Hand-over note after the visit to the rental firm

They want a folding-arm jib hoist on a base that can be moved. It goes out by the week to packing and print halls, where one person lifts rolls and boxes between cradles and machines. It gets knocked about, and every hirer is new to it. We expect to sell 200 a year.

What it must do:
- Lift 200 kg, with the pick-up fixture counted in. The fixture comes with it and takes rolls up to 350 mm across and boxes up to 300 mm deep, from one side.
- Loads stand on bearers with their undersides 150 mm above the floor and a 30 mm gap to enter. They must go onto tables 1 m high.
- Serve every point from 1.2 m to 2.5 m from the column, all the way round.
- Lift a full load 1 m in 5 s, and return empty in 3 s. One lift a minute, all shift.
- Arms are moved by hand and stay where they are left.

Where it stands:
- Nothing may be fixed to the floor. Their inspector asks for 1.5 against tipping at full load and reach.
- Its base stands within 1.3 m square, the whole under 2.6 m high, on floors that fall up to 20 mm across the base.
- It is moved with the halls' own pallet trucks: 2,000 kg, forks 160 mm wide, 540 mm over both, 85 mm high when lowered.
- The halls are dry but dusty.
- Supply is a 230 V, 50 Hz socket; rated input 1.3 kW.
- An emergency stop within the operator's reach, stop category 1 of IEC 60204-1. A stop or a power cut must not rock the base.

Money: they will pay about €15,000, so it should cost us no more than €7,000 to build. Their own fitters do the repairs, so wearing parts must be ordinary trade items.

**Design reasoning**

**What 200 kg at arm's length asks**

1. **Reach 2,760 mm: 1,460 mm to the elbow, 1,300 mm to the rope.** The slew needs end stops to save its cable, which leaves a 30° dead sector. At 2.5 m the elbow is still bent, and the inner arm stands 24° off the line to the load. Serving the middle of the dead sector needs only 15°, so every point is reached.

2. **Design loads.** The load weighs 200 × 9.81 = 1.96 kN, or 5.4 kN m at the column. Arms and hoist add about 2 kN m. The drive's torque is capped at 210 N m on a drum of 75 mm pitch radius, so an emergency stop pulls at most 2.8 kN, and the column sees about 9.8 kN m.

**Standing free inside 1.3 m**

3. **Ballast, not outriggers.** Legs that helped would leave the 1.3 m square and trip people. The base is a 1,150 mm deck, 38 mm thick, on a solid 76 mm slab, with feet 540 mm from the axis. Base and column weigh about 1,715 kg and give 1,715 × 0.54 = 926 kg m. The load takes 200 × 2.22 = 444, arms and hoist about 100. That is 1.70. Without the two 110 kg blocks under the slab it would be 1.48, and a 19 mm deck would leave 1.51, with no reserve.

4. **Room for the truck.** The blocks lie 560 mm apart, so forks 540 mm over both pass between them, under a slab 92 mm above the floor. A 190 mm box tube in the middle of each mouth lies between the forks.

5. **Hoist behind the elbow.** A 40 kg hoist at the arm's tip would add 89 kg m of overturning; behind the elbow it adds 23. At the tip the factor falls to 1.52. Behind the elbow it also balances most of the outer arm. Lying on its side it tops out at 2,335 mm.

**Arms that one hand can push**

6. **Slew: a pivot on top and two rollers below.** A pivot alone would put 7.4 kN m / 0.15 m = 49 kN on each bearing. A drop post carries two rollers to a band 0.69 m lower, where the same moment is 11 kN. The rollers' pins are eccentric by 1.4 mm, to level the arm. The 254 × 9.5 mm column stands at 9.8 kN m / 431 cm³ = 23 MPa.

7. **One spindle design for both pivots.** Each has two 30212 taper roller bearings. The elbow has no rollers: 2.8 kN × 1.3 m bends its spindle to about 190 MPa at the undercut, so it is 42CrMo4. The 25 mm bore takes the supply cable.

8. **Bearing seats that no weld heats.** Cups and seal sit in a turned cartridge, bedded in epoxy inside the welded hub. No arm has to go on a boring machine after welding.

9. **Outer arm of two tubes.** A single 63.5 × 76.2 × 4.76 mm tube would see 139 MPa at the hub's weld in an emergency stop. A second tube under it, to 790 mm, brings that to 57 MPa. Beyond it the single tube sees 58 MPa.

10. **No motors at the pivots.** A sprung plug drags on each hub with 8 N m. That holds the loaded slew only where the column is plumb within 8 / 7,400, about 1 mm per metre, hence levelling feet and jack screws under the column's flange. Every hirer must find that anew, so the column's flange carries a cross level showing 0.5 mm per metre, between two gussets that shelter it. It is shimmed at the works to the slew's axis, as the welded flange isn't square enough to it. A dog-point screw locks each pivot for moving.

**Lifting without rocking the base**

11. **Drive.** The rated load needs 1.96 kN × 75 mm = 147 N m. A 4 N m servo motor through 50:1 at 94 % gives 188 N m, and 3,200 rpm gives 30 m/min. The motor's 5 N m brake holds 250 N m at the drum.

12. **Speed follows the weighed load.** The rear feet lift at (926 − 100) / 2.22 = 372 kg, or 3.6 kN of rope. Speed therefore falls from 30 m/min empty to 15 at 200 kg, stops are ramps of 2 m/s², and raising ends at 2.2 kN.

13. **Rope.** 5 mm wire rope of 16 kN has 8 times the rated load. It runs level to a 110 mm sheave. Below that, a bell-mouthed bush guards it when it is pulled far aside.

14. **Hoist frame.** One casting holds reducer, drum room and foot, and the end plate is dowelled to it, so the drum's two supports stay in line. Sand casting suits 200 a year; a die would not pay.

**A fixture that hangs level**

15. **C-hook of three ribs.** The eye stands 202 mm from the legs. A 350 mm roll has its centre at 175 mm. A 300 mm box stops at the 45 mm crook, with its centre at 195. Both hang with the tips slightly up. The box's centre lies only 7 mm inside the eye, and a box that slid out further would tip the prongs down. So a 25 mm strap with a quick-release cam buckle, screwed to the outer ribs 97 mm above the prongs, is closed round every load and holds it against the legs. If one prong takes the whole load, its 24 × 12.7 mm leg sees about 330 MPa. S355 would have almost no reserve, so the ribs are 450 HB wear steel.

**Cables and stops**

16. Mains runs from a junction box up the column, through both hollow spindles, to a keyed plug on the hoist. The signal line runs inside the outer arm, then coils round the rope to the control box. The swivel stops at 329° each way to save it. Base, column, both arms and hoist each have an earth point; swivel and fixture carry no more than 24 V.

17. The stop button has two contacts. One starts the ramp and closes the brake and opens the contactor after 0.2 s; the other removes torque after 0.6 s.

**Making**

- Deck, flange, saddles, cheeks, ribs: cut from plate; edges that hands meet are broken.
- Arms, post, brace, column: sawn stock tube, welded in jigs, then drilled and painted.
- Hubs, cartridges, spindles, drum, rollers: turned. Spindle seats are ground.
- Hoist frame: sand-cast A356, milled. Its draft thins the walls toward both ends.
- Hoist end covers: vacuum-formed ABS. Control and grip boxes: sintered nylon. Neither needs a mould for injection.
- Bought: bearings, seals, motor, reducer, drive, load cell, hook, switchgear, feet, cross level, fan filter, strap.
- Loose table bearers: planed hardwood, 30 mm high, with the chocks screwed on. They aren't in the model.

**Assembly and service**

1. Weld and paint the base; fit and level the feet.
2. Bolt on the column and plumb it with the jack screws.
3. Lower on the inner arm; set bearings and nut.
4. Bolt on the roller bracket from the front; set the eccentrics. Plumb the slew's axis with a machine level on the turning arm, then shim the cross level to read zero.
5. Fit the outer arm, then the bench-tested hoist on four M12 bolts.
6. Reeve the rope, pin on the swivel, hang the fixture. Rope and cables are drawn in before caps, hatch and covers close.
7. Zero the load cell, teach the limits, test at 125 %.

A 120 mm hatch shows the drum for rope inspection and change; with the end cover off, a long key reaches the rope's clamp through the end plate. Each pivot has a grease nipple. The fan's filter mat comes out from outside for cleaning.

**Check against the brief**

- 200 kg, fixture included: met by calculation; 125 % test to be done.
- 1.2 to 2.5 m all round: met; 0.56 to 2.65 m all round, and 2.76 m outside the dead sector.
- Bearers at 150 mm, tables at 1 m: met on a level floor, if the tables have bearers too, to free the prongs; a loose pair, 30 mm high and with chocks for rolls, comes with each jib. With the prongs level their tops go down to 120 mm and their undersides up to 1,167 mm. The prongs are 23 mm deep at the root, for the 30 mm gap. Where the floor falls 20 mm across the base, a load 2.5 m downhill stands about 55 mm lower, and the lower limit must be taught again.
- Rolls 350 mm, boxes 300 mm: met; a box that deep may be 320 mm high before it touches the ribs' sloping bars. Whether the strap holds low boxes as well as rolls is to be tested.
- 1 m in 5 s full, 3 s empty: met; about 4.1 s and 2.3 s.
- One lift a minute: met for braking heat; 420 W for 4 s averages 28 W on a 200 W resistor. With the strap to close and open each time, the handling must be timed.
- Hand-moved arms that stay put: to be tested.
- Tipping 1.5: 1.70 from estimated masses; to be tested.
- 1.3 m square, 2.6 m high: met; 1,160 mm over the feet, 2,335 mm high.
- Truck: met for the forks, with 10 mm clear at each side and 7 mm above them. The weight is about 1,920 kg of the truck's 2,000, so the finished jib must be weighed.
- Floor fall of 20 mm: met; 42 mm of stem stands above the deck nuts. The feet can only raise the base, as the box tubes clear the floor by 3 mm.
- Dust: the pivots have lip seals, but the swivel's thrust bearing has only its housing round it. To be tested. The hoist's fan blows inward through a filter mat, as dust would otherwise come in round the motor's sleeve; the drive's temperature behind the mat needs a check.
- 230 V, 1.3 kW: to be measured; the hook takes 0.49 kW at full load.
- Emergency stop within reach: met; it is on the fixture's control box. Category 1: met in the circuit at full load, where the ramp lasts 0.13 s; missed when empty, as the ramp from 30 m/min lasts 0.5 / 2 = 0.25 s, but the brake closes and the contactor opens after 0.2 s. That delay must be made longer than the longest ramp; timing to be tested.
- No rocking: met by calculation for the button and a power cut, 2.8 against 3.6 kN. If the drive itself trips while lowering 200 kg at full reach, the brake stops the load alone. On a 19 mm deck, whose rear feet lift at 3.2 kN, the base would then rock by an estimated 3 mm, and a snag at full speed would just unload the rear feet. The 38 mm deck holds them down to 3.6 kN. At its rated 5 N m the brake pulls 5 × 50 / 0.94 / 75 mm = 3.5 kN, but it may grip harder. So the need counts as missed in both cases until the rope's pull is measured against 3.6 kN; the truck has only about 80 kg left for more ballast.
- Trade repair parts: met for bearings, seals, rope, switchgear and drag plugs, which are 9 mm sawn off a 10 mm laminate rod; missed for rope bush, rollers and sheave, which are made to drawing. Rollers and sheave must become catalogue ones, with pins, saddles and cheeks to suit. To be worked out: a track roller that bears 9.8 / 0.69 / (2 × cos 30°) = 8.2 kN on the band in an emergency stop and still takes an eccentric pin, and a sheave for 5 mm rope whose bore and width fit the arm's head.
- €7,000: not costed. Stock tube and plate, one spindle design, unpowered arms, sand casting and formed covers serve it.

Other trade-offs: the empty fixture tips about 31° up and must be pressed level, and the hard ribs need preheat for welding.

**To the buyer:** The model that follows doesn't have the trade rollers and sheave or the longer stop delay yet, and we can't release it without them. May the rope bush stay a part that you order from us?

design.py (build123d, millimetres) builds the pieces and their assembly, and ends with product, the parts list, where each made piece names the folder of its shop programs. Its other words: bodies: what moves as one, the first standing still; joins: how the copies of a body hold; joints: a tree, each at 0 in the pose drawn; stops: copies that meet at the end of a range; couples: gears, screws, belts and cables; followers: pushed along until they touch; springs: their two ends; cables: drawn only; order: each copy with the way it comes from, and how far; show: about six seconds of the product at work; pushed: stays until it is moved on; carries: the load of its use; yearly: how many are made in a year; spec: the ratings, loads, sizes and flows of such a product; drives: what moves each axis; tools: tool points with their payload; unit: two parts of one bought reducer or screw. Part 1 of 5:

FILE: design.py
"""Mobile folding arm jib with a servo rope hoist, 200 kg."""

import functools
import math

from build123d import *


# ---- Stock plate and sheet
T2, T3, T5, T6, T8, T13, T16, T19, T38, T76 = 1.9, 2.66, 4.76, 6.35, 7.94, 12.7, 15.88, 19.05, 38.1, 76.2
PITCH = {3: 0.5, 4: 0.7, 5: 0.8, 6: 1, 8: 1.25, 10: 1.5, 12: 1.75, 16: 2, 20: 2.5}
CLEAR = {3: 3.4, 4: 4.5, 5: 5.5, 6: 6.6, 8: 9, 10: 11, 12: 13.5, 16: 17.5, 20: 22}
GLAND_PITCH = 1.5
WELD_GAP, WELD_PLAY, WELD_STOCK = 0.1, 0.4, 0.4  # at a coped end; on the diameter of a boss that is welded in; on the seat that is bored after welding
EDGE_BREAK, CORNER_BREAK = 0.5, 2  # on cut edges that a hand meets; on the square corners of torch-cut plate

INNER_L, OUTER_L = 1460, 1300  # column to elbow, elbow to rope
SLEW_POSE, ELBOW_POSE, SWIVEL_POSE = 194, 71, 65
LIFT_UP, LIFT_DOWN = 160, 910  # working limits: 90 of overrun under the rope bush, and the fixture just over the floor

# ---- Base
DECK, DECK_TOP = 1150, 206.05
DECK_UNDER = DECK_TOP - T38 - T76  # the deck's thickness is ballast too
SLAB = DECK - 2 * T13 - 4  # solid ballast inside the skirts
FOOT_AT, FOOT_D, FOOT_H, FOOT_TOP = 540, 80, 22, 266
POCKET, POCKET_L = (190.5, 88.9, 9.525, 15), 560  # width, height, wall, corner radius
SKID, SKID_AT = (180, 190), (475, 405)
BALLAST, BALLAST_X = (270, 612), 415  # for 1.5 against tipping at full load and reach; a pallet truck, 540 over its forks, passes between them
BALLAST_EARS, BALLAST_NOOK_R = (100, 800), 5  # width, length over both: along each block's inner edge, beside the skids
JUNCTION, JUNCTION_SCREWS, JUNCTION_R, JUNCTION_TURN, JUNCTION_GLAND = (80, 75, 55), 92, 400, 75, (24, 18, 25)  # behind the column
FOOT_WASHER = (17, 30, 3)

# ---- Earth points: one on each weldment, a spot 16 across that is masked from the paint
DECK_EARTH, WAY_EARTH, GUSSET_EARTH = (-85, 0), (0, -27), (26, 35)  # from the junction box; from the riser's way in the inner arm; on the tail gusset
FLANGE_EARTH, BOSS_EARTH = (230, 94), (27, 30)  # radius, angle: on the column's flange; in the elbow's boss
EARTH_SCREW_L, TOOTHED_WASHER = 8, (8, 0.5)

# ---- Column
COLUMN_D, COLUMN_WALL, COLUMN_TOP = 254, 9.525, 1757
FLANGE_R, FLANGE_TURN, FLANGE_HOLE = 330, 19, 200
FLANGE_TOP = DECK_TOP + T19
BOLT_R, BOLT_TURN, JACK_R, JACK_TURN = 255, -10, 245, 30
GUSSET_H, GUSSET_R, GUSSET_LAND, GUSSET_SNIPE = 495, 285, 12, 15
BAND_D, BAND_H, BAND_Z = 261, 76, 1137
BAND_BORE, BAND_SPIGOT, BAND_PLAY = 215.9, 10, 1.5  # a solid ring, let in between the column's two lengths
COLUMN_L, UPPER_COLUMN_L = BAND_Z - FLANGE_TOP, COLUMN_TOP - BAND_Z - BAND_H
COLUMN_CAP_D, CAP_BEVEL = COLUMN_D - 2 * COLUMN_WALL - WELD_PLAY, 8  # it lies flush in the tube, whose mouth is dressed to suit; rim and hole are bevelled for their welds
INLET_Z, INLET_TURN = 289, 49  # the supply lead's gland
LEVEL, LEVEL_SCREWS, LEVEL_AT = (44, 44, 16), 54, (58, -168)  # cross level on the column's flange, between two gussets

# ---- Pivot, the same at slew and elbow; z from the spindle's collar
BOSS_PROUD = 8  # room for a 6 mm fillet under the collar's face
BOSS_D, BOSS_L = 114, 90  # slew: bevel and fillet above the cap, an 8 mm fillet below; 53 MPa even with the rollers off
ELBOW_BOSS_D, WALL_BEVEL, BOSS_UNDER = 106, 5, 2  # elbow: welded right through both walls of the arm; 23 MPa at the rated load
PILOT_PLAY, PILOT_DEEP = 0.4, 97  # the elbow's spindle is bolted down on its collar, so the play takes up the welds' shrinkage
SPIGOT_D, SPIGOT_L, PRESS = 70, 85, 0.05  # the slew's spindle goes in chilled
COLLAR_D, COLLAR_H, STEP_D, UNDERCUT_R = 105, 18, 72, 2.5  # the seal is wide enough to pass over the lower cone
TAPER_BORE, TAPER_OD, TAPER_T, TAPER_B, TAPER_C = 60, 110, 23.75, 22, 19  # bearing 30212
CUP_SEAT, RING_PRESS = TAPER_OD - 0.045, 0.018  # N7 in the cartridges; the ball bearings' outer rings
LOWER_CONE, UPPER_CONE = 21, 176  # backs of the inner rings
SPINDLE_TOP, SPINDLE_BORE, SPINDLE_PITCH, SPINDLE_PCD = 198, 25, 2, 48
NUT_D, NUT_H = 80, 16
# Cups and seal sit in a finished cartridge that no weld heats. The arm's hub stands on its flange, and is bedded on it in steel-filled epoxy (4 MPa)
CARTRIDGE_D, CARTRIDGE_FLANGE_D, CARTRIDGE_SHOULDER, CARTRIDGE_PROUD = 138, 148, 21, 0.5
CARTRIDGE_FOOT, CARTRIDGE_BORE, CARTRIDGE_MOUTH, SEAL_OD, SEAL_W = 5, 95.25, 111, 130, 12
HUB_FOOT, HUB_BORE, SKIRT_BORE, RESIN_Z, RESIN_HOLE = -3, 139.7, 150, 30, 4  # the bore is the tube's own; the resin is injected at its foot
NIPPLE_Z, NIPPLE_TURN, GREASE_WAY = 95, -120, 5  # a waxed pin in the grease way clocks the cartridge and keeps the resin out
GROMMET_HOLE, GROMMET_PANEL = 16, 2
BOND_WAY, BOND_HOLE = (-22, 12), 6.4  # the earth bond's own grommet in the elbow's cap
CAP_SPIGOT, CAP_PLAY, CAP_FLANGE_D, CAP_FLANGE, CAP_PCD = 8, 0.2, 144, 4, 128  # a cap is screwed onto the cartridge and laps over the hub
HUB_D, HUB_TOP = 170, 185
HOUSING_D, HOUSING_TOP = 160, 209
SLEW_CAP_D, SLEW_CAP_H, SLEW_CAP_STEP = 95, 48, (118, 19)
ELBOW_CAP_D, ELBOW_CAP_H, ELBOW_CAP_RIM = 78, 41, (86, 6)
BOSS_FOOT = (88, 8)

# ---- Drag blocks, locks and stops
BLOCK_L, BLOCK_W, BLOCK_H, BLOCK_GAP, BLOCK_AXIS = 38, 31.75, 25.4, 2, 15
BLOCK_SCREWS = [(x, y) for x in (6, 16) for y in (-11, 11)]
PLUG_D, PLUG_L = 10, 9
SPRING_WIRE, SPRING_L, FREE_SPRING_L = 2, 18, 21  # 240 N on a bare track of the hub: 8 N m of drag
SLEW_BLOCK_TURN, ELBOW_BLOCK_TURN = 277, 160
SLEW_LOCK_TURN, ELBOW_LOCK_TURN = 302, 200
SLEW_PARKED, ELBOW_PARKED = 95, -150  # folded along the pallet truck's forks; the locks' holes then lie where the drag plugs never run
LOCK_L, LOCK_SCREW_L, LOCK_DOG, LOCK_HOLE, LOCK_TRAVEL = 32, 30, (8.5, 6), 9, 7  # a set screw's dog point enters the hub: 400 N m, a ramp of 10 degrees
STOP_PUSH = 300  # N: a hand's full force at the rope, which the stops bear
SLEW_STOP, SLEW_STOP_TURN = 15, 75  # half the dead angle, which lies behind the column
LUG, LUG_Z, PAD_X = (28, 140), 1595, (132, 152)  # one lug on the column and one on the drop post; 2 MPa on the rubber
STOP_POST_D, STOP_POST_H, STOP_NECK, BUFFER_D, BUFFER_H, ELBOW_BUFFER_R = 25.4, 60, 19, 32, 26, 125

# ---- Inner arm; x from the column's axis
ARM, ARM_TOP, ARM_END = (139.7, 139.7, 6.35, 9.5), 1940, 1553
ARM_UNDER = ARM_TOP - ARM[1]
ELBOW_BOSS_L = BOSS_PROUD + ARM[1] + BOSS_UNDER + BOSS_FOOT[1]
SLEW_Z, ELBOW_Z = COLUMN_TOP + BOSS_PROUD, ARM_TOP + BOSS_PROUD
ARM_GLAND_X, ARM_WAY_X, ARM_WAY_D = 230, 1160, 25
HAND_HOLE, HAND_COVER, HAND_PCD = 80, 110, 96  # in the arm's top, over the riser's way into the brace
WAY_TERMINALS = (0, 27)  # under the hand hole, where the riser earths the arm
POST, POST_X = (50.8, 101.6, 4.76, 9.5), 160
POST_FACE = POST_X + POST[0]
BRACE, BRACE_ANGLE, BRACE_FOOT = (88.9, 88.9, 4.76, 9.5), 28, 1246  # the foot is its lower edge on the post
BRACE_L = (ARM_UNDER - BRACE_FOOT) / math.sin(math.radians(BRACE_ANGLE))
BRACE_GLAND = 1100

# ---- Roller bracket
BRACKET_Z, BRACKET_ROOM = 1132, 61
BRACKET_TOP = BRACKET_Z + BRACKET_ROOM + 2 * T13
POST_FOOT = BRACKET_TOP + T13
BRACKET_BACK, BRACKET_SHOULDER, BRACKET_NOSE, BRACKET_R = (232, 80), (140, 132), 62, 134
GUARD_Y, BRACKET_RIB_X = 122, 140
FOOT_PLATE = [(152, 50), (172, BRACKET_BACK[1]), BRACKET_BACK]
BRACKET_BOLTS = [(x, y) for x in (182, 216) for y in (-67, 67)]
BRACKET_DOWELS = [(220, y) for y in (-30, 30)]
B6204, B6205 = (20, 47, 14, 28.6), (25, 52, 15, 33.6)  # bore, outside, width, inner ring
SPACER_D, SPACER_L = 28, 11
ROLLER_D, ROLLER_TURN = 70, 30
ROLLER_L = 2 * B6204[2] + SPACER_L
ROLLER_R = (BAND_D + ROLLER_D) / 2
PIN_HEAD, PIN_TAIL, PIN_SCREW, PIN_THROW, PIN_PLAY, PIN_AF, PIN_HEX = 25, 17, 16, 1.4, 0.04, 19, 10
PIN_TOP, PIN_END, PIN_THREAD, PIN_RUN_OUT = BRACKET_ROOM + T13 + 2 + PIN_HEX, -T13 - 12, 14.5, 3

# ---- Outer arm; x from the elbow's axis
BEAM, BEAM_Z, BEAM_END, BEAM_MITRE = (63.5, 76.2, 4.76, 9.5), 2038, 1214, 56
BEAM_TOP = BEAM_Z + BEAM[1]
BEAM_GLAND_X = 260
RIB_TUBE, RIB_TUBE_END = (63.5, 63.5, 4.76, 9.5), 790
TAIL, TAIL_Z, TAIL_END = (50.8, 38.1, 4.76, 9.5), 2003, 465
TAIL_TOP = TAIL_Z + TAIL[1]
TAIL_GUSSET = (66, 105)
SHELF, SHELF_T, SHELF_BOLTS = (250, 120), T8, (196, 88)
ROPE_D, ROPE_Z = 5, 2260
SHEAVE_PITCH, SHEAVE_D, SHEAVE_RIM, SHEAVE_HUB, SHEAVE_W = 110, 120, 18, 62, 30.6  # with its spacers it has 1.4 of play between the cheeks
SHEAVE_X, SHEAVE_Z = OUTER_L - SHEAVE_PITCH / 2, ROPE_Z - SHEAVE_PITCH / 2
HEAD_FRONT, HEAD_FOOT, HEAD_TOP, HEAD_CROWN, HEAD_BACK, HEAD_HEEL = 1332, 2150, 2276, 1250, (1190, 2230), 1285
HEAD_ROOM = BEAM[0] - 2 * T5
HOOD_LIP, HOOD_R = 56, 3
KEEPER_BOLT_R, KEEPER_BOLT_TURNS, GUARD_TUBE = 66, (35, 62), (7.938, 1.2)  # keep the rope in the sheave
GUARD_PLAY = 1.5  # for saw, weld pull and paint; the tubes turn on their bolts, whose self-locking nuts are only run up
SHEAVE_PIN_END, CIRCLIP_PLAY = 5, 0.5
TIE, TIE_X, TIE_SCREWS = 12.7, 1328, 13
COIL_PLATE, COIL_PLATE_X, COIL_PLATE_EYE, BUSH_PRESS = (52, 116), 1312, 49, 0.08
# The sheave takes the rope's side pull, 9 degrees at a hand's full force. The bush is a bell-mouthed guard that the rope meets from 10 degrees, and its eye passes through
BUSH_D, BUSH_L, BUSH_SPIGOT, BUSH_BORE, BUSH_TOP, BELL_R = 44, 14, 35, 28, 11, 20
CLIP_REACH = 12
CLIP_AT = (14, 36)  # the coiled line's clip, from the rope

# ---- Hoist; x backward from the drum's axis, y up, z toward the motor
DRUM_PITCH_D, HOIST_X = 150, -300
HOIST_Z = ROPE_Z - DRUM_PITCH_D / 2
HOIST_MID = 38
FRAME, FRAME_Z, DRAFT = (362, 280, 50), (-150, 85), 1.2
NOZZLE_D, NOZZLE_Y, NOZZLE_X, NOZZLE_MOUTH, NOZZLE_THROAT = 124, 88, (-178, -75), 106, 76
NOZZLE_SHOULDER, NOZZLE_BLEND = 40, 8
SLEEVE, SLEEVE_END = (337, 255, 32), 264
COVER_H, COVER_WALL, COVER_EDGE, COVER_DRAFT, COVER_GAP, COVER_LAP, COVER_SCREW, COVER_SEAM = 93, 3, 24, 3, 2.5, 20, 10, 0.5  # the draft leaves 1.45 a side at the lap's end
COVER_SEAL = (10, 3)  # foam tape that centres a cover and backs its screws
COVER_SCREWS_Y = (-70, 0, 70)
WINDOW_Z, WINDOW_H = (98, 230), 180
PANEL_Z, PANEL_WRAP, PANEL_SCREW_TURN, PANEL_SCREWS_Z = (88, 240), 64, 46, (100, 164, 228)
VENTS, VENT_D, VENT_PITCH = (12, 9), 5, 14
# inside the hoist
FRAME_ROOM, BULKHEAD, CAST_R = (336, 254, 37), (42, 54), 3
PAD_D, PAD_Z = 152, 56
CORNER_BOSSES = [(HOIST_MID + x, y) for x in (-152, 152) for y in (-111, 111)]
FOOT_BOSSES = [(HOIST_MID + x, -118) for x in (-SHELF_BOLTS[0] / 2, SHELF_BOLTS[0] / 2)]
FRAME_FOOT = TAIL_TOP + SHELF_T - HOIST_Z
FRAME_SOCKETS = [(45, -100), (-15, -100)]  # y, z: supply, signal
DUCT, DUCT_AT, DUCT_PROUD, WAY_D = (28.575, 1.6), (35, -100), 2, 28.7  # takes the leads past the drum
PLATE_WAYS = [(-106, -28), DUCT_AT]  # from the sockets; to the motor's side
HATCH_D, HATCH_AT, HATCH_Y, HATCH_COVER, HATCH_PCD = 120, (62, -55), 136, 146, 133  # x, z in the frame's top: for inspecting and changing the rope
PLATE_OUT = FRAME_Z[0] - T19
PLATE_BORE, PLATE_SEAT, SEAT_DEEP = 44, B6205[1] + 0.015, B6205[2] + 1  # H7: the drum's bearing floats
DRUM_D, DRUM_Z, DRUM_BORE, DRUM_WEB, DRUM_SKIRT = 149, (-42, 38), 82, (17, 27), 124
GROOVE_PITCH, GROOVE_TIP, GROOVE_ANGLE, WOUND_TURNS = 6, 2.9, 60, 9
DRUM_CHAMFER = 2.5  # to below the groove's root, so that its ends leave no feather edge
OUTPUT_D, OUTPUT_PCD, OUTPUT_PILOT, OUTPUT_RECESS, DOWEL_TURN = 80, 63, 40, 3, 22.5  # ISO 9409-1, circle 63
DOWEL_SLOT = (7.5, 6.03)  # length along the radius, width: the recess alone centres the drum, and the dowel only clocks it
SHAFT_D, SHAFT_FLANGE, STUB_D, STUB_END, STUB_FLAT = 32, (78, 10), 12, -188, 4.5
CLAMP, CLAMP_R, CLAMP_SCREWS, CLAMP_TURN, CLAMP_GRIP = (30, 15.875, 9.525), 56, 18, -20, 0.6
ACCESS_D, ACCESS_AT = 40, (19, -53)  # for changing the rope: a long key reaches the clamp
KEEPER_D, KEEPER_BORE, KEEPER_L, KEEPER_TURNS = 22, 8.5, 88, (60, 150, 240, 330)
KEEPER_R = (DRUM_PITCH_D + ROPE_D + KEEPER_D) / 2 + 1
REDUCER_PILOT, REDUCER_FLANGE, REDUCER_PCD, REDUCER_END, RATIO = 110, (145, 8), 135, 149, 50
MOTOR, MOTOR_PILOT, MOTOR_PCD, MOTOR_SHAFT, MOTOR_L, BRAKE_L, ENCODER_L = 80, 70, 90, (19, 35), 104, 36, 24  # 80 mm servo flange
MOTOR_KEY = (6, 25, 12)  # width, length, from the axis to its top
MOTOR_TORQUE, MOTOR_RPM, EFFICIENCY = 4, 3200, 0.94
# The rear feet unload at 3.6 kN of rope, so these stand locked in the drive:
#   speed falls with the weighed load, from 30 m/min empty to 15 at the rated load; every stop is a ramp of 2 m/s2, which peaks at 2.8 kN;
#   raising ends at 2.2 kN, 110 % of the rated load; the full torque serves only for stopping, and for the 125 % test at a crawl
TORQUE_LIMIT = 210  # N m at the drum: 2.8 kN of rope
DRIVE, DRIVE_AT, DRIVE_SCREWS = (55, 160, 160), (142, 0), 176
RESISTOR, RESISTOR_AT, RESISTOR_SCREWS = (30, 130, 20), (-108, 0), 144
TABS_X, TAB_W, TAB_REACH, TAB_SCREW = (-30, 96), 24, 22, 14
FAN, FAN_T, FAN_SCREWS, FAN_Z, FAN_SLOTS = 80, 25, 71.5, 165, (7, 5, 10)
FAN_FILTER = (84, 9, 2)  # width, height, floor under the screws' heads
LIMIT, LIMIT_SCREWS = (56, 60, 50), 70
SUPPLY, SUPPLY_AT, SUPPLY_SCREWS = (99, 82, 30), (125, -58), (74, 62)
CONTACTOR, CONTACTOR_AT, CONTACTOR_SCREWS = (45, 58, 55), (-88, 25), 57
FILTER, FILTER_AT, FILTER_SCREWS = (64, 46, 30), (-60, -75), 76
TERMINALS, TERMINALS_AT, TERMINALS_SCREWS = (36, 22, 16), (-72, 92), 44
EARTH_AT = (-104, 78)
MAIN_PLUGS = {"supply": (42, 34), "coil": (22, 34), "thermal": (-15, 34), "limit": (-30, 34), "line": (-58, 0), "drive": (-26, -34), "brake": (22, -34), "fan": (42, -34)}
MAIN_BOARD, MAIN_BOARD_AT, BOARD_T, BOARD_INSET, BOARD_HOLE, STANDOFF_H = (130, 84), (120, 48), 1.6, 4, 3.2, 6

# ---- Swivel and hook; z above the floor
EYE_PIN_Z, FORK_Z, FORK_D, FORK_AF, FORK_SLOT, FERRULE_Z = 1818, (1791, 1830), 25, 21, 9, (1850, 1878)
SWIVEL_D, SWIVEL_Z = 88, (1719, 1790)
SWIVEL_PLATE_T = 13
SWIVEL_BORE, SWIVEL_ROOF, SWIVEL_PCD = 64, 15, 76
THRUST, SWIVEL_BUSH, SWIVEL_TAIL = (15, 28, 9), 17, 1746  # bearing 51102
EYE_PIN_D, EYE_PIN_L, SPLIT_PIN_AT, EYE_WASHER = 10, 30, 25.5, (10.5, 20, 2)  # ISO 2341 B
SWIVEL_NUT_NECK, SWIVEL_NUT_FLANGE, SWIVEL_NUT_AF, SWIVEL_NUT_H = (24, 5.2), (28, 2), 19, 19
SPRING_PIN_D, CROSS_PIN_Z, PIN_ACCESS = 4, 1751, 6  # the pin grips in the spindle and locks the nut; it is driven in through the housing's wall
CASTLE = (4.6, 7)  # width and depth of the nut's six slots: it is backed off its shoulder to the next one, by 0.3 at most
STOP_RING, STOP_RING_R, STOP_FINGER = (24.4, 32), 19, (24, 8)  # a loose ring between two pins gives the swivel nearly two turns
SWIVEL_CLIP_AT = (0, 30)  # takes the coiled line's pull off its plug
CELL_D, CELL_H, CELL_PCD = 56, 16, 46
SHANK_D, SHANK_Z, SHANK_TOP, SHANK_HOLE = 32, (1653, 1703), 1743, 13
HOOK_BOWL_Z, HOOK_BOWL_R, HOOK_EYE_Z, LINK_WIRE = 1553, 15, 1603, 9

COIL_R, COIL_TURNS = 55, (2047, 1986, 1952, 1917, 1880, 1842, 1803, 1784, 1769, 1755, 1740, 1726, 1711, 1698, 1682, 1661)  # the coiled line, turn by turn

# ---- Fixture; x toward the operator and z up with the prongs level, from the top tube
RIB_PITCH, RIB_W, RIB_T, RIB_BOSS, FORK_TILT = 210, 24, T13, 38, 31
KNEE, HEEL_Z, PRONG_TIP, PRONG_TOP, PRONG_T, CROOK_R = (176, -184), -485, -255, -462, 9, 45
LEG_FRONT, LEG_BACK = KNEE[0] - RIB_W / 2, KNEE[0] + RIB_W / 2
GRIP_Z, GRIP_END, GRIP_W = -418, 328, 20
LOOP_TOP, LOOP_SLOT, LOOP_SLOT_AT = (246, -317), (34, 134, 8), (214, -403)
EYE_AT, EYE_HOLE, EYE_D = (-38, 34), 26, 44
EYE_Z = HOOK_BOWL_Z - math.sqrt(HOOK_BOWL_R ** 2 - (RIB_T / 2 - EDGE_BREAK) ** 2) - EYE_HOLE / 2  # the eye lies in the hook's bowl
CROSS_D, CROSS_WALL = 28.575, 6.35
CROSS_L = RIB_PITCH - RIB_T
LEG_ANGLE = math.degrees(math.atan2(KNEE[0], -KNEE[1]))
BOX, BOX_AT, BOX_BREAK, BOX_CHIN, BOX_WALL, BOX_SEAM = (100, 120, 44), 131, -13, 54, 3, (1, 0.6)
BOX_SPOTS = [(s * x, y) for x, y in ((21, -52.5), (42.5, 52.5)) for s in (-1, 1)]
DISPLAY, DISPLAY_Y = (40, 30), 25
HANDLE_BOARD, HANDLE_BOARD_Y = (60, 52), 20
HANDLE_PLUGS = {"line": (-7, 21), "cell": (13, 21), "display": (24, 7), "buttons": (-24, 0), "sensor": (-14, -21), "stop": (-1, -21), "grip": (13, -21)}
GRIP_BOX, GRIP_BOX_AT, GRIP_SCREWS, GRIP_BUTTONS = (92, 38, 34), (268, GRIP_Z), 76, (-8, 22)
SENSOR_AT, SENSOR_SCREWS = (231, -326), 12
STRAP, STRAP_AT = (25, 2), (176, -365)  # width, thickness; its screws in the outer ribs
RIB_CLIPS = [(182, -240), (182, -345)]

LOW = (Align.CENTER, Align.CENTER, Align.MIN)
HIGH = (Align.CENTER, Align.CENTER, Align.MAX)
UP, DOWN = (0, 0, 1), (0, 0, -1)


# ---------------------------------------------------------------- helpers

def sin(degrees):
    return math.sin(math.radians(degrees))


def cos(degrees):
    return math.cos(math.radians(degrees))


def tan(degrees):
    return math.tan(math.radians(degrees))


def polar(r, degrees):
    return r * cos(degrees), r * sin(degrees)


def circle_of(r, count, first=0):
    return [polar(r, first + 360 * k / count) for k in range(count)]


def corners(w, h, at=(0, 0)):
    return [(at[0] + i * w / 2, at[1] + j * h / 2) for i, j in ((-1, -1), (1, -1), (1, 1), (-1, 1))]


def pair(at, dx=0, dy=0):
    return [(at[0] + s * dx / 2, at[1] + s * dy / 2) for s in (-1, 1)]


def both_sides(points):
    return [(x, -y) for x, y in points] + points[::-1]


def half_section(*points):
    """Corners (diameter, z) of a turned piece as (radius, z); a third number is that corner's chamfer."""
    spots, out = [Vector(p[0] / 2, p[1]) for p in points], []
    for k, p in enumerate(points):
        near = [spots[k - 1], spots[(k + 1) % len(spots)]] if len(p) > 2 else []
        out += [spots[k] + (n - spots[k]).normalized() * p[2] for n in near] or [spots[k]]
    return [(p.X, p.Y) for p in out]


def profile(points, plane=Plane.XZ):
    with BuildSketch(plane) as sketch:
        Polygon(*points, align=None)
    return sketch.sketch


def box_section(size, plane):
    w, h, wall, r = size
    with BuildSketch(plane) as sketch:
        RectangleRounded(w, h, r)
        RectangleRounded(w - 2 * wall, h - 2 * wall, r - wall, mode=Mode.SUBTRACT)
    return sketch.sketch


def hexagon(af, z):
    with BuildSketch(Plane.XY.offset(z)) as sketch:
        RegularPolygon(af / 2, 6, major_radius=False)
    return sketch.sketch


def plain(at, along, d, length, **more):
    """A drilled hole that keeps its diameter over length."""
    return dict(at=tuple(at), along=tuple(along), d=d, depth=round(length + 0.3 * d + 0.5, 1), **more)


def reamed(at, along, d, length):
    return plain(at, along, round(d - (0.5 if d > 13 else 0.2), 1), length + 1, ream=d)


def tapped(at, along, size, length, pitch=None, through=False):
    step = pitch or PITCH[size]
    length += 2 * step * through
    more = {"pitch": pitch} if pitch else {}
    return plain(at, along, round(size - step + 0.001, 1), length + 2 * step, tap=size, tap_depth=length, **more)


def drillings(holes):
    """What drill, reamer and tap take out."""
    out = []
    for h in holes:
        d, cone = h.get("ream", h["d"]), h["depth"] - 0.3 * h["d"]
        mouth = [(h["tap"], -2), (h["tap"], h["tap_depth"]), (d, h["tap_depth"])] if "tap" in h else [(d, -2)]
        with BuildPart() as cutter:
            revolve(profile(half_section((0, -2), *mouth, (d, cone), (0, h["depth"]))), Axis.Z)
        out.append(Plane(h["at"], z_dir=h["along"]) * cutter.part)
    return out


def cope_start(size, d):
    """Where a box tube is sawn so that the inner edges of its sides meet a hub of diameter d."""
    return round(math.sqrt((d / 2 + WELD_GAP) ** 2 - (size[0] / 2 - size[2]) ** 2) + 0.25, 1)


# ---------------------------------------------------------------- base

FOOT_SPOTS = corners(2 * FOOT_AT, 2 * FOOT_AT)
BOLT_SPOTS = circle_of(BOLT_R, 6, FLANGE_TURN + BOLT_TURN)
JACK_SPOTS = circle_of(JACK_R, 6, FLANGE_TURN + JACK_TURN)
ON_DECK = Rot(0, 0, JUNCTION_TURN - 90) * Pos(0, JUNCTION_R, 0)
JUNCTION_SPOTS = pair((0, 0), dy=JUNCTION_SCREWS)
DECK_HOLES = [
    *[plain((*p, T38), DOWN, CLEAR[size], T38) for size, spots in ((16, FOOT_SPOTS), (20, BOLT_SPOTS)) for p in spots],
    *[tapped((ON_DECK * Pos(*p, T38)).position, DOWN, 4, 12) for p in (*JUNCTION_SPOTS, DECK_EARTH)],
]
SLAB_HOLES = [plain((*p, T76), DOWN, CLEAR[16], T76) for p in FOOT_SPOTS] + [tapped((*p, T76), DOWN, 20, 38) for p in BOLT_SPOTS]


def make_deck_plate():
    with BuildPart() as plate:
        Box(DECK, DECK, T38, align=LOW)
        chamfer(plate.edges().filter_by(Axis.Z), CORNER_BREAK)
        chamfer(plate.edges().group_by(Axis.Z)[-1], EDGE_BREAK)
        add(drillings(DECK_HOLES), mode=Mode.SUBTRACT)
    return plate.part


def make_ballast_slab():
    with BuildPart() as slab:
        Box(SLAB, SLAB, T76, align=LOW)
        chamfer(slab.edges().filter_by(Axis.Z), CORNER_BREAK)
        chamfer(slab.edges().group_by(Axis.Z)[0], EDGE_BREAK)
        add(drillings(SLAB_HOLES), mode=Mode.SUBTRACT)
    return slab.part


def make_ballast_block():
    with BuildPart() as block:
        with BuildSketch() as outline:
            Rectangle(*BALLAST)
            with Locations(((BALLAST_EARS[0] - BALLAST[0]) / 2, 0)):
                Rectangle(*BALLAST_EARS)
            chamfer(outline.vertices().sort_by_distance((0, 0, 0))[2:], CORNER_BREAK)
            fillet(outline.vertices().sort_by_distance((0, 0, 0))[:2], BALLAST_NOOK_R)
        extrude(amount=T76)
        chamfer(block.edges().group_by(Axis.Z)[0], EDGE_BREAK)
    return block.part


def make_skirt():
    with BuildPart() as bar:
        Box(DECK - T13, T13, T76)
        chamfer(bar.edges().group_by(Axis.X)[-1], EDGE_BREAK)  # the end that lies open at the deck's corner
    return bar.part


def make_fork_pocket():
    with BuildPart() as tube:
        extrude(box_section(POCKET, Plane.YZ), POCKET_L)
        chamfer(tube.edges().group_by(Axis.X)[0], EDGE_BREAK)
    return tube.part


def make_corner_skid():
    with BuildPart() as block:
        Box(*SKID, T76, align=LOW)
        chamfer(block.edges().filter_by(Axis.Z), CORNER_BREAK)
        chamfer(block.edges().group_by(Axis.Z)[0], EDGE_BREAK)
    return block.part


# ---------------------------------------------------------------- column

FLANGE_HOLES = [plain((*p, T19), DOWN, CLEAR[20], T19) for p in BOLT_SPOTS] + [tapped((*p, T19), DOWN, 16, T19, through=True) for p in JACK_SPOTS] + [tapped((*polar(*FLANGE_EARTH), T19), DOWN, 4, 10), *[tapped((*p, T19), DOWN, 4, 12) for p in pair(LEVEL_AT, LEVEL_SCREWS)]]
COLUMN_HOLES = [tapped((COLUMN_D / 2, 0, INLET_Z - FLANGE_TOP), (-1, 0, 0), 16, COLUMN_WALL, GLAND_PITCH, True)]


def block_place(hub_d, turn):
    return Rot(0, 0, turn) * Pos(hub_d / 2 + BLOCK_GAP, 0, 0)


def block_holes(place, hub_d, turns, wall):
    return [tapped((place * block_place(hub_d, turn) * Pos(x, y)).position, DOWN, 5, wall, through=True) for turn in turns for x, y in BLOCK_SCREWS]


COLUMN_CAP_HOLES = block_holes(Pos(0, 0, T16), HUB_D, (SLEW_BLOCK_TURN, SLEW_LOCK_TURN), T16)


def make_foot_flange():
    with BuildPart() as flange:
        with BuildSketch():
            RegularPolygon(FLANGE_R, 6, rotation=FLANGE_TURN)
            Circle(FLANGE_HOLE / 2, mode=Mode.SUBTRACT)
        extrude(amount=T19)
        chamfer(flange.faces().sort_by(Axis.Z)[-1].outer_wire().edges(), EDGE_BREAK)
        add(drillings(FLANGE_HOLES), mode=Mode.SUBTRACT)
    return flange.part


GUSSET_REACH = GUSSET_R - COLUMN_D / 2
GUSSET_EDGE = [(GUSSET_REACH, 0), (GUSSET_REACH, GUSSET_LAND), (GUSSET_LAND, GUSSET_H), (0, GUSSET_H)]  # what no weld covers


def make_gusset():
    with BuildPart() as gusset:
        with BuildSketch():
            Polygon((GUSSET_SNIPE, 0), *GUSSET_EDGE, (0, GUSSET_SNIPE), align=None)
        extrude(amount=T16)
        middles = [(Vector(*a, z) + Vector(*b, z)) / 2 for a, b in zip(GUSSET_EDGE, GUSSET_EDGE[1:]) for z in (0, T16)]
        chamfer([gusset.edges().sort_by_distance(middle)[0] for middle in middles], EDGE_BREAK)
    return gusset.part


def make_column():
    with BuildPart() as tube:
        Cylinder(COLUMN_D / 2, COLUMN_L, align=LOW)
        Cylinder(COLUMN_D / 2 - COLUMN_WALL, COLUMN_L, align=LOW, mode=Mode.SUBTRACT)
        add(drillings(COLUMN_HOLES), mode=Mode.SUBTRACT)
    return tube.part


def make_upper_column():
    with BuildPart() as tube:
        Cylinder(COLUMN_D / 2, UPPER_COLUMN_L, align=LOW)
        chamfer(tube.edges().group_by(Axis.Z)[-1], EDGE_BREAK)
        Cylinder(COLUMN_D / 2 - COLUMN_WALL, UPPER_COLUMN_L, align=LOW, mode=Mode.SUBTRACT)
    return tube.part


BOSS_HOLE, BAND_SPIGOT_D = BOSS_D + WELD_PLAY, COLUMN_D - 2 * COLUMN_WALL - BAND_PLAY
# The spigots centre both tubes and back the welds; the tubes' weld bevels are left off
BAND = half_section((BAND_BORE, -BAND_SPIGOT), (BAND_SPIGOT_D, -BAND_SPIGOT, 1), (BAND_SPIGOT_D, 0), (BAND_D, 0, EDGE_BREAK), (BAND_D, BAND_H, EDGE_BREAK), (BAND_SPIGOT_D, BAND_H),
                    (BAND_SPIGOT_D, BAND_H + BAND_SPIGOT, 1), (BAND_BORE, BAND_H + BAND_SPIGOT))


def make_roller_band():
    with BuildPart() as band:
        revolve(profile(BAND), Axis.Z)
    return band.part


COLUMN_CAP = half_section((BOSS_HOLE, 0), (COLUMN_CAP_D, 0), (COLUMN_CAP_D, T16, CAP_BEVEL), (BOSS_HOLE, T16, CAP_BEVEL))


def make_column_cap():
    with BuildPart() as cap:
        revolve(profile(COLUMN_CAP), Axis.Z)
        add(drillings(COLUMN_CAP_HOLES), mode=Mode.SUBTRACT)
    return cap.part


# ---------------------------------------------------------------- pivots

def boss_section(stock=0.0):
    """With stock on the seat and its face."""
    seat = SPIGOT_D - 2 * stock
    return half_section((seat, -BOSS_L), (BOSS_D, -BOSS_L, 1), (BOSS_D, stock, 0.5 + stock), (seat, stock, UNDERCUT_R + 2 * stock))


def make_spindle_boss():
    """It is welded into the column's cap from both sides and bored there, before the cap goes onto the column."""
    with BuildPart() as boss:
        revolve(profile(boss_section()), Axis.Z)
    return boss.part


DRAW_SPOTS, PILOT_D, BOSS_STEP = circle_of(SPINDLE_PCD / 2, 6), SPIGOT_D + PILOT_PLAY, BOSS_FOOT[1] - ELBOW_BOSS_L
ELBOW_BOSS = half_section((0, -ELBOW_BOSS_L), (BOSS_FOOT[0], -ELBOW_BOSS_L, 1), (BOSS_FOOT[0], BOSS_STEP), (ELBOW_BOSS_D, BOSS_STEP, 0.5), (ELBOW_BOSS_D, 0, 0.5), (PILOT_D, 0, UNDERCUT_R), (PILOT_D, -PILOT_DEEP), (0, -PILOT_DEEP))
BOSS_WAY = plain((0, 0, 0), DOWN, SPINDLE_BORE, ELBOW_BOSS_L - 16)
ELBOW_BOSS_HOLES = [
    tapped((0, 0, -ELBOW_BOSS_L), UP, 16, 14, GLAND_PITCH, True),
    *[plain((*p, -ELBOW_BOSS_L), UP, CLEAR[10], ELBOW_BOSS_L - PILOT_DEEP) for p in DRAW_SPOTS],
    tapped((*polar(*BOSS_EARTH), -PILOT_DEEP), DOWN, 4, 10),
]


def make_elbow_boss():
    """Six screws 12.9 draw the spindle's collar onto its bare top with 270 kN: the joint stays shut to 5.3 kN m, twice the rated load."""
    with BuildPart() as boss:
        revolve(profile(ELBOW_BOSS), Axis.Z)
        add(drillings([BOSS_WAY]), mode=Mode.SUBTRACT)
        add(drillings(ELBOW_BOSS_HOLES), mode=Mode.SUBTRACT)
    return boss.part


SPINDLE_SEAT, UPPER_SEAT = TAPER_BORE + 0.024, TAPER_BORE + 0.003  # m5 for the lower cone, which goes on warm; j6 for the upper one, which the nut pushes along
SPINDLE_THREAD = (UPPER_CONE - 1, SPINDLE_TOP)
SPINDLE_UNDERCUTS = [(SPIGOT_D - 1, -UNDERCUT_R), (TAPER_BORE - 1, LOWER_CONE + UNDERCUT_R)]  # diameter, middle: full radii at the shoulders that carry the bending
SPINDLE_RELIEFS = [(TAPER_BORE - 1, LOWER_CONE + TAPER_T, UPPER_CONE - TAPER_T), (TAPER_BORE - 3, UPPER_CONE - 5, UPPER_CONE - 1)]  # diameter, from, to
SPINDLE_HOLES = [tapped((*p, -SPIGOT_L), UP, 10, 22) for p in DRAW_SPOTS]


def spindle_section(stock=0.0):
    """With stock on the diameters that are ground."""
    spigot, collar, seat = SPIGOT_D + PRESS + stock, COLLAR_D + stock, SPINDLE_SEAT + stock
    return half_section((SPINDLE_BORE, -SPIGOT_L), (spigot, -SPIGOT_L, 1 + stock / 2), (spigot, 0, 2), (collar, 0), (collar, COLLAR_H, 1.5 + stock / 2), (STEP_D, COLLAR_H), (STEP_D, LOWER_CONE),
                        (seat, LOWER_CONE, 2), (seat, SPINDLE_THREAD[0] - 3), (TAPER_BORE, SPINDLE_THREAD[0] - 2), (TAPER_BORE, SPINDLE_TOP, 1.5), (SPINDLE_BORE, SPINDLE_TOP))


def groove(d, z0, z1):
    return profile(half_section((d, z0), (d + 10, z0), (d + 10, z1), (d, z1)))


def undercut(d, z):
    with BuildSketch(Plane.XZ) as sketch:
        with Locations((d / 2, z)):
            SlotOverall(4 * UNDERCUT_R, 2 * UNDERCUT_R, align=(Align.MIN, Align.CENTER))
    return sketch.sketch


def make_pivot_spindle():
    with BuildPart() as spindle:
        revolve(profile(spindle_section()), Axis.Z)
        for shoulder in SPINDLE_UNDERCUTS:
            revolve(undercut(*shoulder), Axis.Z, mode=Mode.SUBTRACT)
        for relief in (*SPINDLE_RELIEFS, (UPPER_SEAT, UPPER_CONE - TAPER_T - 1, UPPER_CONE - 4)):
            revolve(groove(*relief), Axis.Z, mode=Mode.SUBTRACT)
        add(drillings(SPINDLE_HOLES), mode=Mode.SUBTRACT)
    return spindle.part


LOWER_CUP, UPPER_CUP, CUP_LAND, SEAL_SEAT = LOWER_CONE + TAPER_T, UPPER_CONE - TAPER_T, TAPER_C + 1, SEAL_OD - 0.04  # the cups' shoulders
CAP_SPOTS = circle_of(CAP_PCD / 2, 3, 60)


def radial(d, turn, z):
    """Place and way of a hole that is drilled toward the axis from diameter d."""
    return (*polar(d / 2, turn), z), (*polar(-1, turn), 0)


def cartridge_section(hub_top):
    top, lead_in = hub_top + CARTRIDGE_PROUD, CUP_LAND + CARTRIDGE_MOUTH - CUP_SEAT
    outside = [(CARTRIDGE_FLANGE_D, CARTRIDGE_FOOT, 0.5), (CARTRIDGE_FLANGE_D, CARTRIDGE_SHOULDER), (CARTRIDGE_D, CARTRIDGE_SHOULDER), (CARTRIDGE_D, top, 0.5)]
    upper = [(CARTRIDGE_MOUTH, top, 1), (CARTRIDGE_MOUTH, UPPER_CUP + lead_in), (CUP_SEAT, UPPER_CUP + CUP_LAND), (CUP_SEAT, UPPER_CUP), (CARTRIDGE_BORE, UPPER_CUP)]
    lower = [(CARTRIDGE_BORE, LOWER_CUP), (CUP_SEAT, LOWER_CUP), (CUP_SEAT, LOWER_CUP - CUP_LAND), (CARTRIDGE_MOUTH, LOWER_CUP - lead_in), (CARTRIDGE_MOUTH, CARTRIDGE_FOOT + SEAL_W)]
    return half_section(*outside, *upper, *lower, (SEAL_SEAT, CARTRIDGE_FOOT + SEAL_W), (SEAL_SEAT, CARTRIDGE_FOOT, 1))


def cartridge_holes(hub_top):
    return [plain(*radial(CARTRIDGE_D, NIPPLE_TURN, NIPPLE_Z), GREASE_WAY, (CARTRIDGE_D - CARTRIDGE_BORE) / 2), *[tapped((*p, hub_top + CARTRIDGE_PROUD), DOWN, 4, 10) for p in CAP_SPOTS]]


def cartridge(hub_top):
    with BuildPart() as body:
        revolve(profile(cartridge_section(hub_top)), Axis.Z)
        add(drillings(cartridge_holes(hub_top)), mode=Mode.SUBTRACT)
    return body.part


def make_slew_cartridge():
    return cartridge(HUB_TOP)


def make_elbow_cartridge():
    return cartridge(HOUSING_TOP)


def hub_section(d, top):
    return half_section((SKIRT_BORE, HUB_FOOT, 0.5), (d, HUB_FOOT, 1), (d, top, 1.5), (HUB_BORE, top), (HUB_BORE, CARTRIDGE_SHOULDER, 0.5), (SKIRT_BORE, CARTRIDGE_SHOULDER))


def hub_holes(d, lock_turn):
    wall = (d - HUB_BORE) / 2
    return [tapped(*radial(d, NIPPLE_TURN, NIPPLE_Z), 6, wall, through=True), plain(*radial(d, NIPPLE_TURN, RESIN_Z), RESIN_HOLE, wall),
            plain(*radial(d, lock_turn, BLOCK_AXIS - BOSS_PROUD), LOCK_HOLE, (d - SKIRT_BORE) / 2)]


SLEW_HUB_HOLES, HOUSING_HOLES = hub_holes(HUB_D, SLEW_LOCK_TURN - SLEW_PARKED), hub_holes(HOUSING_D, ELBOW_LOCK_TURN - ELBOW_PARKED)


def hub(d, top, holes):
    with BuildPart() as body:
        revolve(profile(hub_section(d, top)), Axis.Z)
        add(drillings(holes), mode=Mode.SUBTRACT)
    return body.part


def make_slew_hub():
    return hub(HUB_D, HUB_TOP, SLEW_HUB_HOLES)


def make_elbow_housing():
    return hub(HOUSING_D, HOUSING_TOP, HOUSING_HOLES)


SLEW_CAP_ROOM, ELBOW_CAP_ROOM, CAP_SPIGOT_D = NUT_D + 6, ELBOW_CAP_D - 8, CARTRIDGE_MOUTH - CAP_PLAY
CAP_FOOT = [(CAP_SPIGOT_D, -CAP_SPIGOT, 1), (CAP_SPIGOT_D, 0), (CAP_FLANGE_D, 0), (CAP_FLANGE_D, CAP_FLANGE, 1)]
SLEW_CAP = half_section((SLEW_CAP_ROOM, -CAP_SPIGOT), *CAP_FOOT, (SLEW_CAP_STEP[0], CAP_FLANGE), (*SLEW_CAP_STEP, 2), (SLEW_CAP_D, SLEW_CAP_STEP[1]),
                        (SLEW_CAP_D, SLEW_CAP_H, 2), (GROMMET_HOLE, SLEW_CAP_H), (GROMMET_HOLE, SLEW_CAP_H - GROMMET_PANEL), (SLEW_CAP_ROOM, SLEW_CAP_H - GROMMET_PANEL))
ELBOW_CAP = half_section((ELBOW_CAP_ROOM, -CAP_SPIGOT), *CAP_FOOT, (ELBOW_CAP_RIM[0], CAP_FLANGE),
                         (ELBOW_CAP_RIM[0], ELBOW_CAP_H, 1), (GROMMET_HOLE, ELBOW_CAP_H), (GROMMET_HOLE, ELBOW_CAP_H - GROMMET_PANEL), (ELBOW_CAP_ROOM, ELBOW_CAP_H - GROMMET_PANEL))
ELBOW_CAP_WAIST = (ELBOW_CAP_D, CAP_FLANGE, ELBOW_CAP_H - ELBOW_CAP_RIM[1])
CAP_HOLES = [plain((*p, 0), UP, CLEAR[4], CAP_FLANGE) for p in CAP_SPOTS]
ELBOW_CAP_HOLES = [*CAP_HOLES, plain((*BOND_WAY, ELBOW_CAP_H), DOWN, BOND_HOLE, GROMMET_PANEL)]


def make_slew_cap():
    with BuildPart() as cap:
        revolve(profile(SLEW_CAP), Axis.Z)
        add(drillings(CAP_HOLES), mode=Mode.SUBTRACT)
    return cap.part


def make_elbow_cap():
    with BuildPart() as cap:
        revolve(profile(ELBOW_CAP), Axis.Z)
        revolve(groove(*ELBOW_CAP_WAIST), Axis.Z, mode=Mode.SUBTRACT)
        add(drillings(ELBOW_CAP_HOLES), mode=Mode.SUBTRACT)
    return cap.part


BLOCK_SCREW_HOLES = [plain((x, y, BLOCK_H), DOWN, CLEAR[5], BLOCK_H) for x, y in BLOCK_SCREWS]
BLOCK_HOLES = [{**tapped((BLOCK_L, 0, BLOCK_AXIS), (-1, 0, 0), 12, 19), "depth": BLOCK_L + 4}, *BLOCK_SCREW_HOLES]
LOCK_HOLES = [tapped((LOCK_L, 0, BLOCK_AXIS), (-1, 0, 0), 12, LOCK_L, through=True), *BLOCK_SCREW_HOLES]


def screwed_block(length, holes):
    with BuildPart() as block:
        Box(length, BLOCK_W, BLOCK_H, align=(Align.MIN, Align.CENTER, Align.MIN))
        add(drillings(holes), mode=Mode.SUBTRACT)
    return block.part


def make_drag_block():
    return screwed_block(BLOCK_L, BLOCK_HOLES)


def make_lock_block():
    return screwed_block(LOCK_L, LOCK_HOLES)


DRAG_PLUG = half_section((0, 0), (PLUG_D, 0), (PLUG_D, PLUG_L, 0.5), (0, PLUG_L))


def make_drag_plug():
    with BuildPart() as plug:
        revolve(profile(DRAG_PLUG), Axis.Z)
    return plug.part


def make_drag_spring():
    with BuildPart() as spring:
        Cylinder(PLUG_D / 2, SPRING_L, align=LOW)
        Cylinder(PLUG_D / 2 - SPRING_WIRE, SPRING_L, align=LOW, mode=Mode.SUBTRACT)
    return spring.part


STOP_POST_L = ARM[1] + STOP_POST_H
STOP_POST_SECTION = half_section((0, 0), (STOP_POST_D, 0), (STOP_POST_D, STOP_POST_L - BUFFER_H), (STOP_NECK, STOP_POST_L - BUFFER_H), (STOP_NECK, STOP_POST_L, 1), (0, STOP_POST_L))


def make_stop_post():
    """Welded through both walls of the inner arm; its neck takes a thick buffer."""
    with BuildPart() as post:
        revolve(profile(STOP_POST_SECTION), Axis.Z)
    return post.part


def make_stop_lug():
    with BuildPart() as lug:
        Box(*LUG, T16, align=Align.MIN)
    return lug.part


PAD_SECTION = [(x, T16 / 2) for x in PAD_X] + [(x, x * tan(SLEW_STOP) - T16 / 2 / cos(SLEW_STOP)) for x in PAD_X[::-1]]


def make_stop_pad():
    """A wedge on the column's lug, about the column's axis; the arm's lug lies flat on it at the slew's end."""
    with BuildPart() as pad:
        extrude(profile(PAD_SECTION, Plane.XY), LUG[1] / 2, both=True)
    return pad.part


# ---------------------------------------------------------------- inner arm

ARM_BORES = [(INNER_L, ELBOW_BOSS_D + WELD_PLAY), (INNER_L - ELBOW_BUFFER_R, STOP_POST_D + WELD_PLAY)]  # x, diameter: through both walls
WAY_TERMINAL_SPOTS = pair(WAY_TERMINALS, TERMINALS_SCREWS)
HAND_SPOTS = circle_of(HAND_PCD / 2, 4, 45)
ARM_HOLES = [
    tapped((ARM_GLAND_X, 0, ARM[1] / 2), DOWN, 16, ARM[2], GLAND_PITCH, True),
    *[tapped((ARM_WAY_X + x, y, ARM[1] / 2), DOWN, 4, ARM[2], through=True) for x, y in HAND_SPOTS],
    *block_holes(Pos(INNER_L, 0, ARM[1] / 2), HOUSING_D, (ELBOW_BLOCK_TURN, ELBOW_LOCK_TURN), ARM[2]),
]
ARM_FLOOR_HOLES = [plain((ARM_WAY_X, 0, -ARM[1] / 2), UP, ARM_WAY_D, ARM[2]), *[tapped((ARM_WAY_X + x, y, -ARM[1] / 2), UP, 4, ARM[2], through=True) for x, y in (*WAY_TERMINAL_SPOTS, WAY_EARTH)]]


def coped_tube(size, hub_d, end):
    """A box tube along x that fits round an upright hub at the origin."""
    start = cope_start(size, hub_d)
    with BuildPart() as tube:
        extrude(box_section(size, Plane.YZ.offset(start)), end - start)
        Cylinder(hub_d / 2 + WELD_GAP, 2 * size[1], mode=Mode.SUBTRACT)
    return tube.part


def make_inner_beam():
    root = ARM_BORES[0][1] / 2
    with BuildPart() as beam:
        add(coped_tube(ARM, HUB_D, ARM_END))
        for x, d in ARM_BORES:
            with Locations((x, 0)):
                Cylinder(d / 2, 2 * ARM[1], mode=Mode.SUBTRACT)
        with Locations(*[Pos(INNER_L, 0, 0) * Rot(turn, 0, 0) * Pos(0, 0, ARM[1] / 2) for turn in (0, 180)]):
            Cone(root - 1, root + WALL_BEVEL, WALL_BEVEL + 1, align=HIGH, mode=Mode.SUBTRACT)
        with Locations((ARM_WAY_X, 0)):
            Cylinder(HAND_HOLE / 2, ARM[1], align=LOW, mode=Mode.SUBTRACT)
        add(drillings(ARM_HOLES + ARM_FLOOR_HOLES), mode=Mode.SUBTRACT)
    return beam.part


def round_cover(d, spots):
    with BuildPart() as cover:
        with BuildSketch():
            Circle(d / 2)
            with Locations(*spots):
                Circle(CLEAR[4] / 2, mode=Mode.SUBTRACT)
        extrude(amount=T3)
    return cover.part

def make_hand_hole_cover():
    return round_cover(HAND_COVER, HAND_SPOTS)


def tube_lid(w, h, r, t):
    with BuildPart() as lid:
        with BuildSketch():
            RectangleRounded(w, h, r)
        extrude(amount=t)
    return lid.part


def make_beam_end():
    return tube_lid(ARM[0], ARM[1], ARM[3], T5)


POST_L = ARM_UNDER - POST_FOOT
POST_HOLES = [plain((POST[0] / 2, 0, BRACE_FOOT + 50 - POST_FOOT), (-1, 0, 0), 6, POST[2])]  # vents the post into the brace


def make_drop_post():
    with BuildPart() as post:
        extrude(box_section(POST, Plane.XY), POST_L)
        add(drillings(POST_HOLES), mode=Mode.SUBTRACT)
    return post.part


BRACE_HOLES = [tapped((BRACE_GLAND, 0, 0), UP, 16, BRACE[2], GLAND_PITCH, True)]


def make_brace():
    """Along x, with its lower face on z = 0."""
    with BuildPart() as brace:
        extrude(box_section(BRACE, Plane.YZ.shift_origin((0, 0, BRACE[1] / 2))), BRACE_L)
        split(bisect_by=Plane((0, 0, 0), z_dir=(cos(BRACE_ANGLE), 0, -sin(BRACE_ANGLE))))
        split(bisect_by=Plane((BRACE_L, 0, 0), z_dir=(-sin(BRACE_ANGLE), 0, -cos(BRACE_ANGLE))))
        add(drillings(BRACE_HOLES), mode=Mode.SUBTRACT)
    return brace.part


# Drilled from below in the welded arm, by a jig on a mandrel in the slew hub: within 0.3, of the 1.6 that the rollers' eccentrics take up
POST_FOOT_HOLES = [plain((*p, 0), UP, CLEAR[10], T13) for p in BRACKET_BOLTS] + [reamed((*p, 0), UP, 8.03, T13) for p in BRACKET_DOWELS]


def make_post_foot():
    with BuildPart() as plate:
        extrude(profile(both_sides(FOOT_PLATE), Plane.XY), T13)
        add(drillings(POST_FOOT_HOLES), mode=Mode.SUBTRACT)
    return plate.part


# each roller's place, turned so that its pin's throw lies along x
ROLLER_PLACES = [Rot(0, 0, s * ROLLER_TURN) * Pos(ROLLER_R, 0, 0) * Rot(0, 0, s * 90) for s in (1, -1)]
PIN_SPOTS = [tuple((p * Pos(-PIN_THROW, 0, 0)).position)[:2] for p in ROLLER_PLACES]
UPPER_SADDLE_HOLES = [reamed((*p, T13), DOWN, d, T13) for d, spots in ((PIN_HEAD, PIN_SPOTS), (7.97, BRACKET_DOWELS)) for p in spots] + [tapped((*p, T13), DOWN, 10, T13, through=True) for p in BRACKET_BOLTS]
LOWER_SADDLE_HOLES = [reamed((*p, T13), DOWN, PIN_TAIL, T13) for p in PIN_SPOTS]


def saddle(holes):
    with BuildPart() as plate:
        with BuildSketch():
            Polygon(*both_sides([(BRACKET_NOSE, BRACKET_SHOULDER[1]), BRACKET_SHOULDER, BRACKET_BACK]), align=None)
            Circle(BRACKET_R, mode=Mode.SUBTRACT)
        extrude(amount=T13)
        add(drillings(holes), mode=Mode.SUBTRACT)
    return plate.part


def make_upper_saddle():
    return saddle(UPPER_SADDLE_HOLES)


def make_lower_saddle():
    return saddle(LOWER_SADDLE_HOLES)


def make_bracket_web():
    with BuildPart() as web:
        Box(2 * BRACKET_BACK[1], BRACKET_ROOM, T6, align=LOW)
    return web.part


def make_bracket_rib():
    with BuildPart() as plate:
        Box(BRACKET_BACK[0] - T6 - BRACKET_RIB_X, BRACKET_ROOM, T6, align=Align.MIN)
    return plate.part


def make_roller_guard():
    with BuildPart() as guard:
        Box(BRACKET_SHOULDER[0] - BRACKET_NOSE, BRACKET_ROOM, T6, align=LOW)
    return guard.part


def wheel_bore(width):
    """Two seats for bearings 6204 with a rib between them, from the top down."""
    seat, deep = B6204[1] - RING_PRESS, B6204[2]
    return [(seat, width, 0.5), (seat, width - deep), (seat - 6, width - deep), (seat - 6, deep), (seat, deep), (seat, 0, 0.5)]


ROLLER = half_section((ROLLER_D, 0, 1.5), (ROLLER_D, ROLLER_L, 1.5), *wheel_bore(ROLLER_L))
SPACER = half_section((B6204[0] + 0.5, 0), (SPACER_D, 0), (SPACER_D, SPACER_L, 0.4), (B6204[0] + 0.5, SPACER_L))


def make_roller():
    with BuildPart() as roller:
        revolve(profile(ROLLER), Axis.Z)
    return roller.part


def make_bearing_spacer():
    with BuildPart() as spacer:
        revolve(profile(SPACER), Axis.Z)
    return spacer.part


PIN_JOURNAL = (1, SPACER_L + ROLLER_L)
PIN_SEAT, PIN_SHOULDER = B6204[0] - 0.02, PIN_END + PIN_THREAD + PIN_RUN_OUT
PIN_FOOT = [(0, PIN_END), (PIN_SCREW, PIN_END, 1.5), (PIN_SCREW, PIN_SHOULDER), (PIN_TAIL - PIN_PLAY, PIN_SHOULDER + 0.5), (PIN_TAIL - PIN_PLAY, PIN_JOURNAL[0])]


def make_roller_pin():
    with BuildPart() as pin:
        revolve(profile(half_section(*PIN_FOOT, (0, PIN_JOURNAL[0]))), Axis.Z)
        with Locations((PIN_THROW, 0, PIN_JOURNAL[0])):
            Cylinder(PIN_SEAT / 2, PIN_JOURNAL[1] - PIN_JOURNAL[0], align=LOW)
        with Locations((0, 0, PIN_JOURNAL[1])):
            Cylinder((PIN_HEAD - PIN_PLAY) / 2, PIN_TOP - PIN_HEX - PIN_JOURNAL[1], align=LOW)
        extrude(hexagon(PIN_AF, PIN_TOP - PIN_HEX), PIN_HEX)
    return pin.part


# ---------------------------------------------------------------- outer arm

BEAM_HOLES = [tapped((BEAM_GLAND_X, 0, BEAM[1] / 2), DOWN, 16, BEAM[2], GLAND_PITCH, True)]
RIB_TUBE_HOLES = [plain((HOUSING_D, 0, -RIB_TUBE[1] / 2), UP, 4, RIB_TUBE[2])]  # vent
TAIL_HOLES = [plain((TAIL_END - 30, 0, -TAIL[1] / 2), UP, 4, TAIL[2])]  # vent


def make_outer_beam():
    with BuildPart() as beam:
        add(coped_tube(BEAM, HOUSING_D, BEAM_END))
        split(bisect_by=Plane((BEAM_END, 0, -BEAM[1] / 2), z_dir=(-cos(BEAM_MITRE), 0, -sin(BEAM_MITRE))))
        add(drillings(BEAM_HOLES), mode=Mode.SUBTRACT)
    return beam.part


def make_under_beam():
    with BuildPart() as beam:
        add(coped_tube(RIB_TUBE, HOUSING_D, RIB_TUBE_END))
        split(bisect_by=Plane((RIB_TUBE_END, 0, RIB_TUBE[1] / 2), z_dir=(-cos(BEAM_MITRE), 0, sin(BEAM_MITRE))))
        add(drillings(RIB_TUBE_HOLES), mode=Mode.SUBTRACT)
    return beam.part


def make_under_beam_end():
    return tube_lid(RIB_TUBE[1] / cos(BEAM_MITRE) - 4, RIB_TUBE[0] - 3, RIB_TUBE[3], T3)


def make_tail_tube():
    with BuildPart() as tube:
        add(coped_tube(TAIL, HOUSING_D, TAIL_END))
        add(drillings(TAIL_HOLES), mode=Mode.SUBTRACT)
    return tube.part


def make_tail_end():
    return tube_lid(TAIL[0] - 3, TAIL[1] - 3, TAIL[3] - 1.5, T3)


TAIL_GUSSET_HOLES = [tapped((*GUSSET_EARTH, T6), DOWN, 4, T6, through=True)]
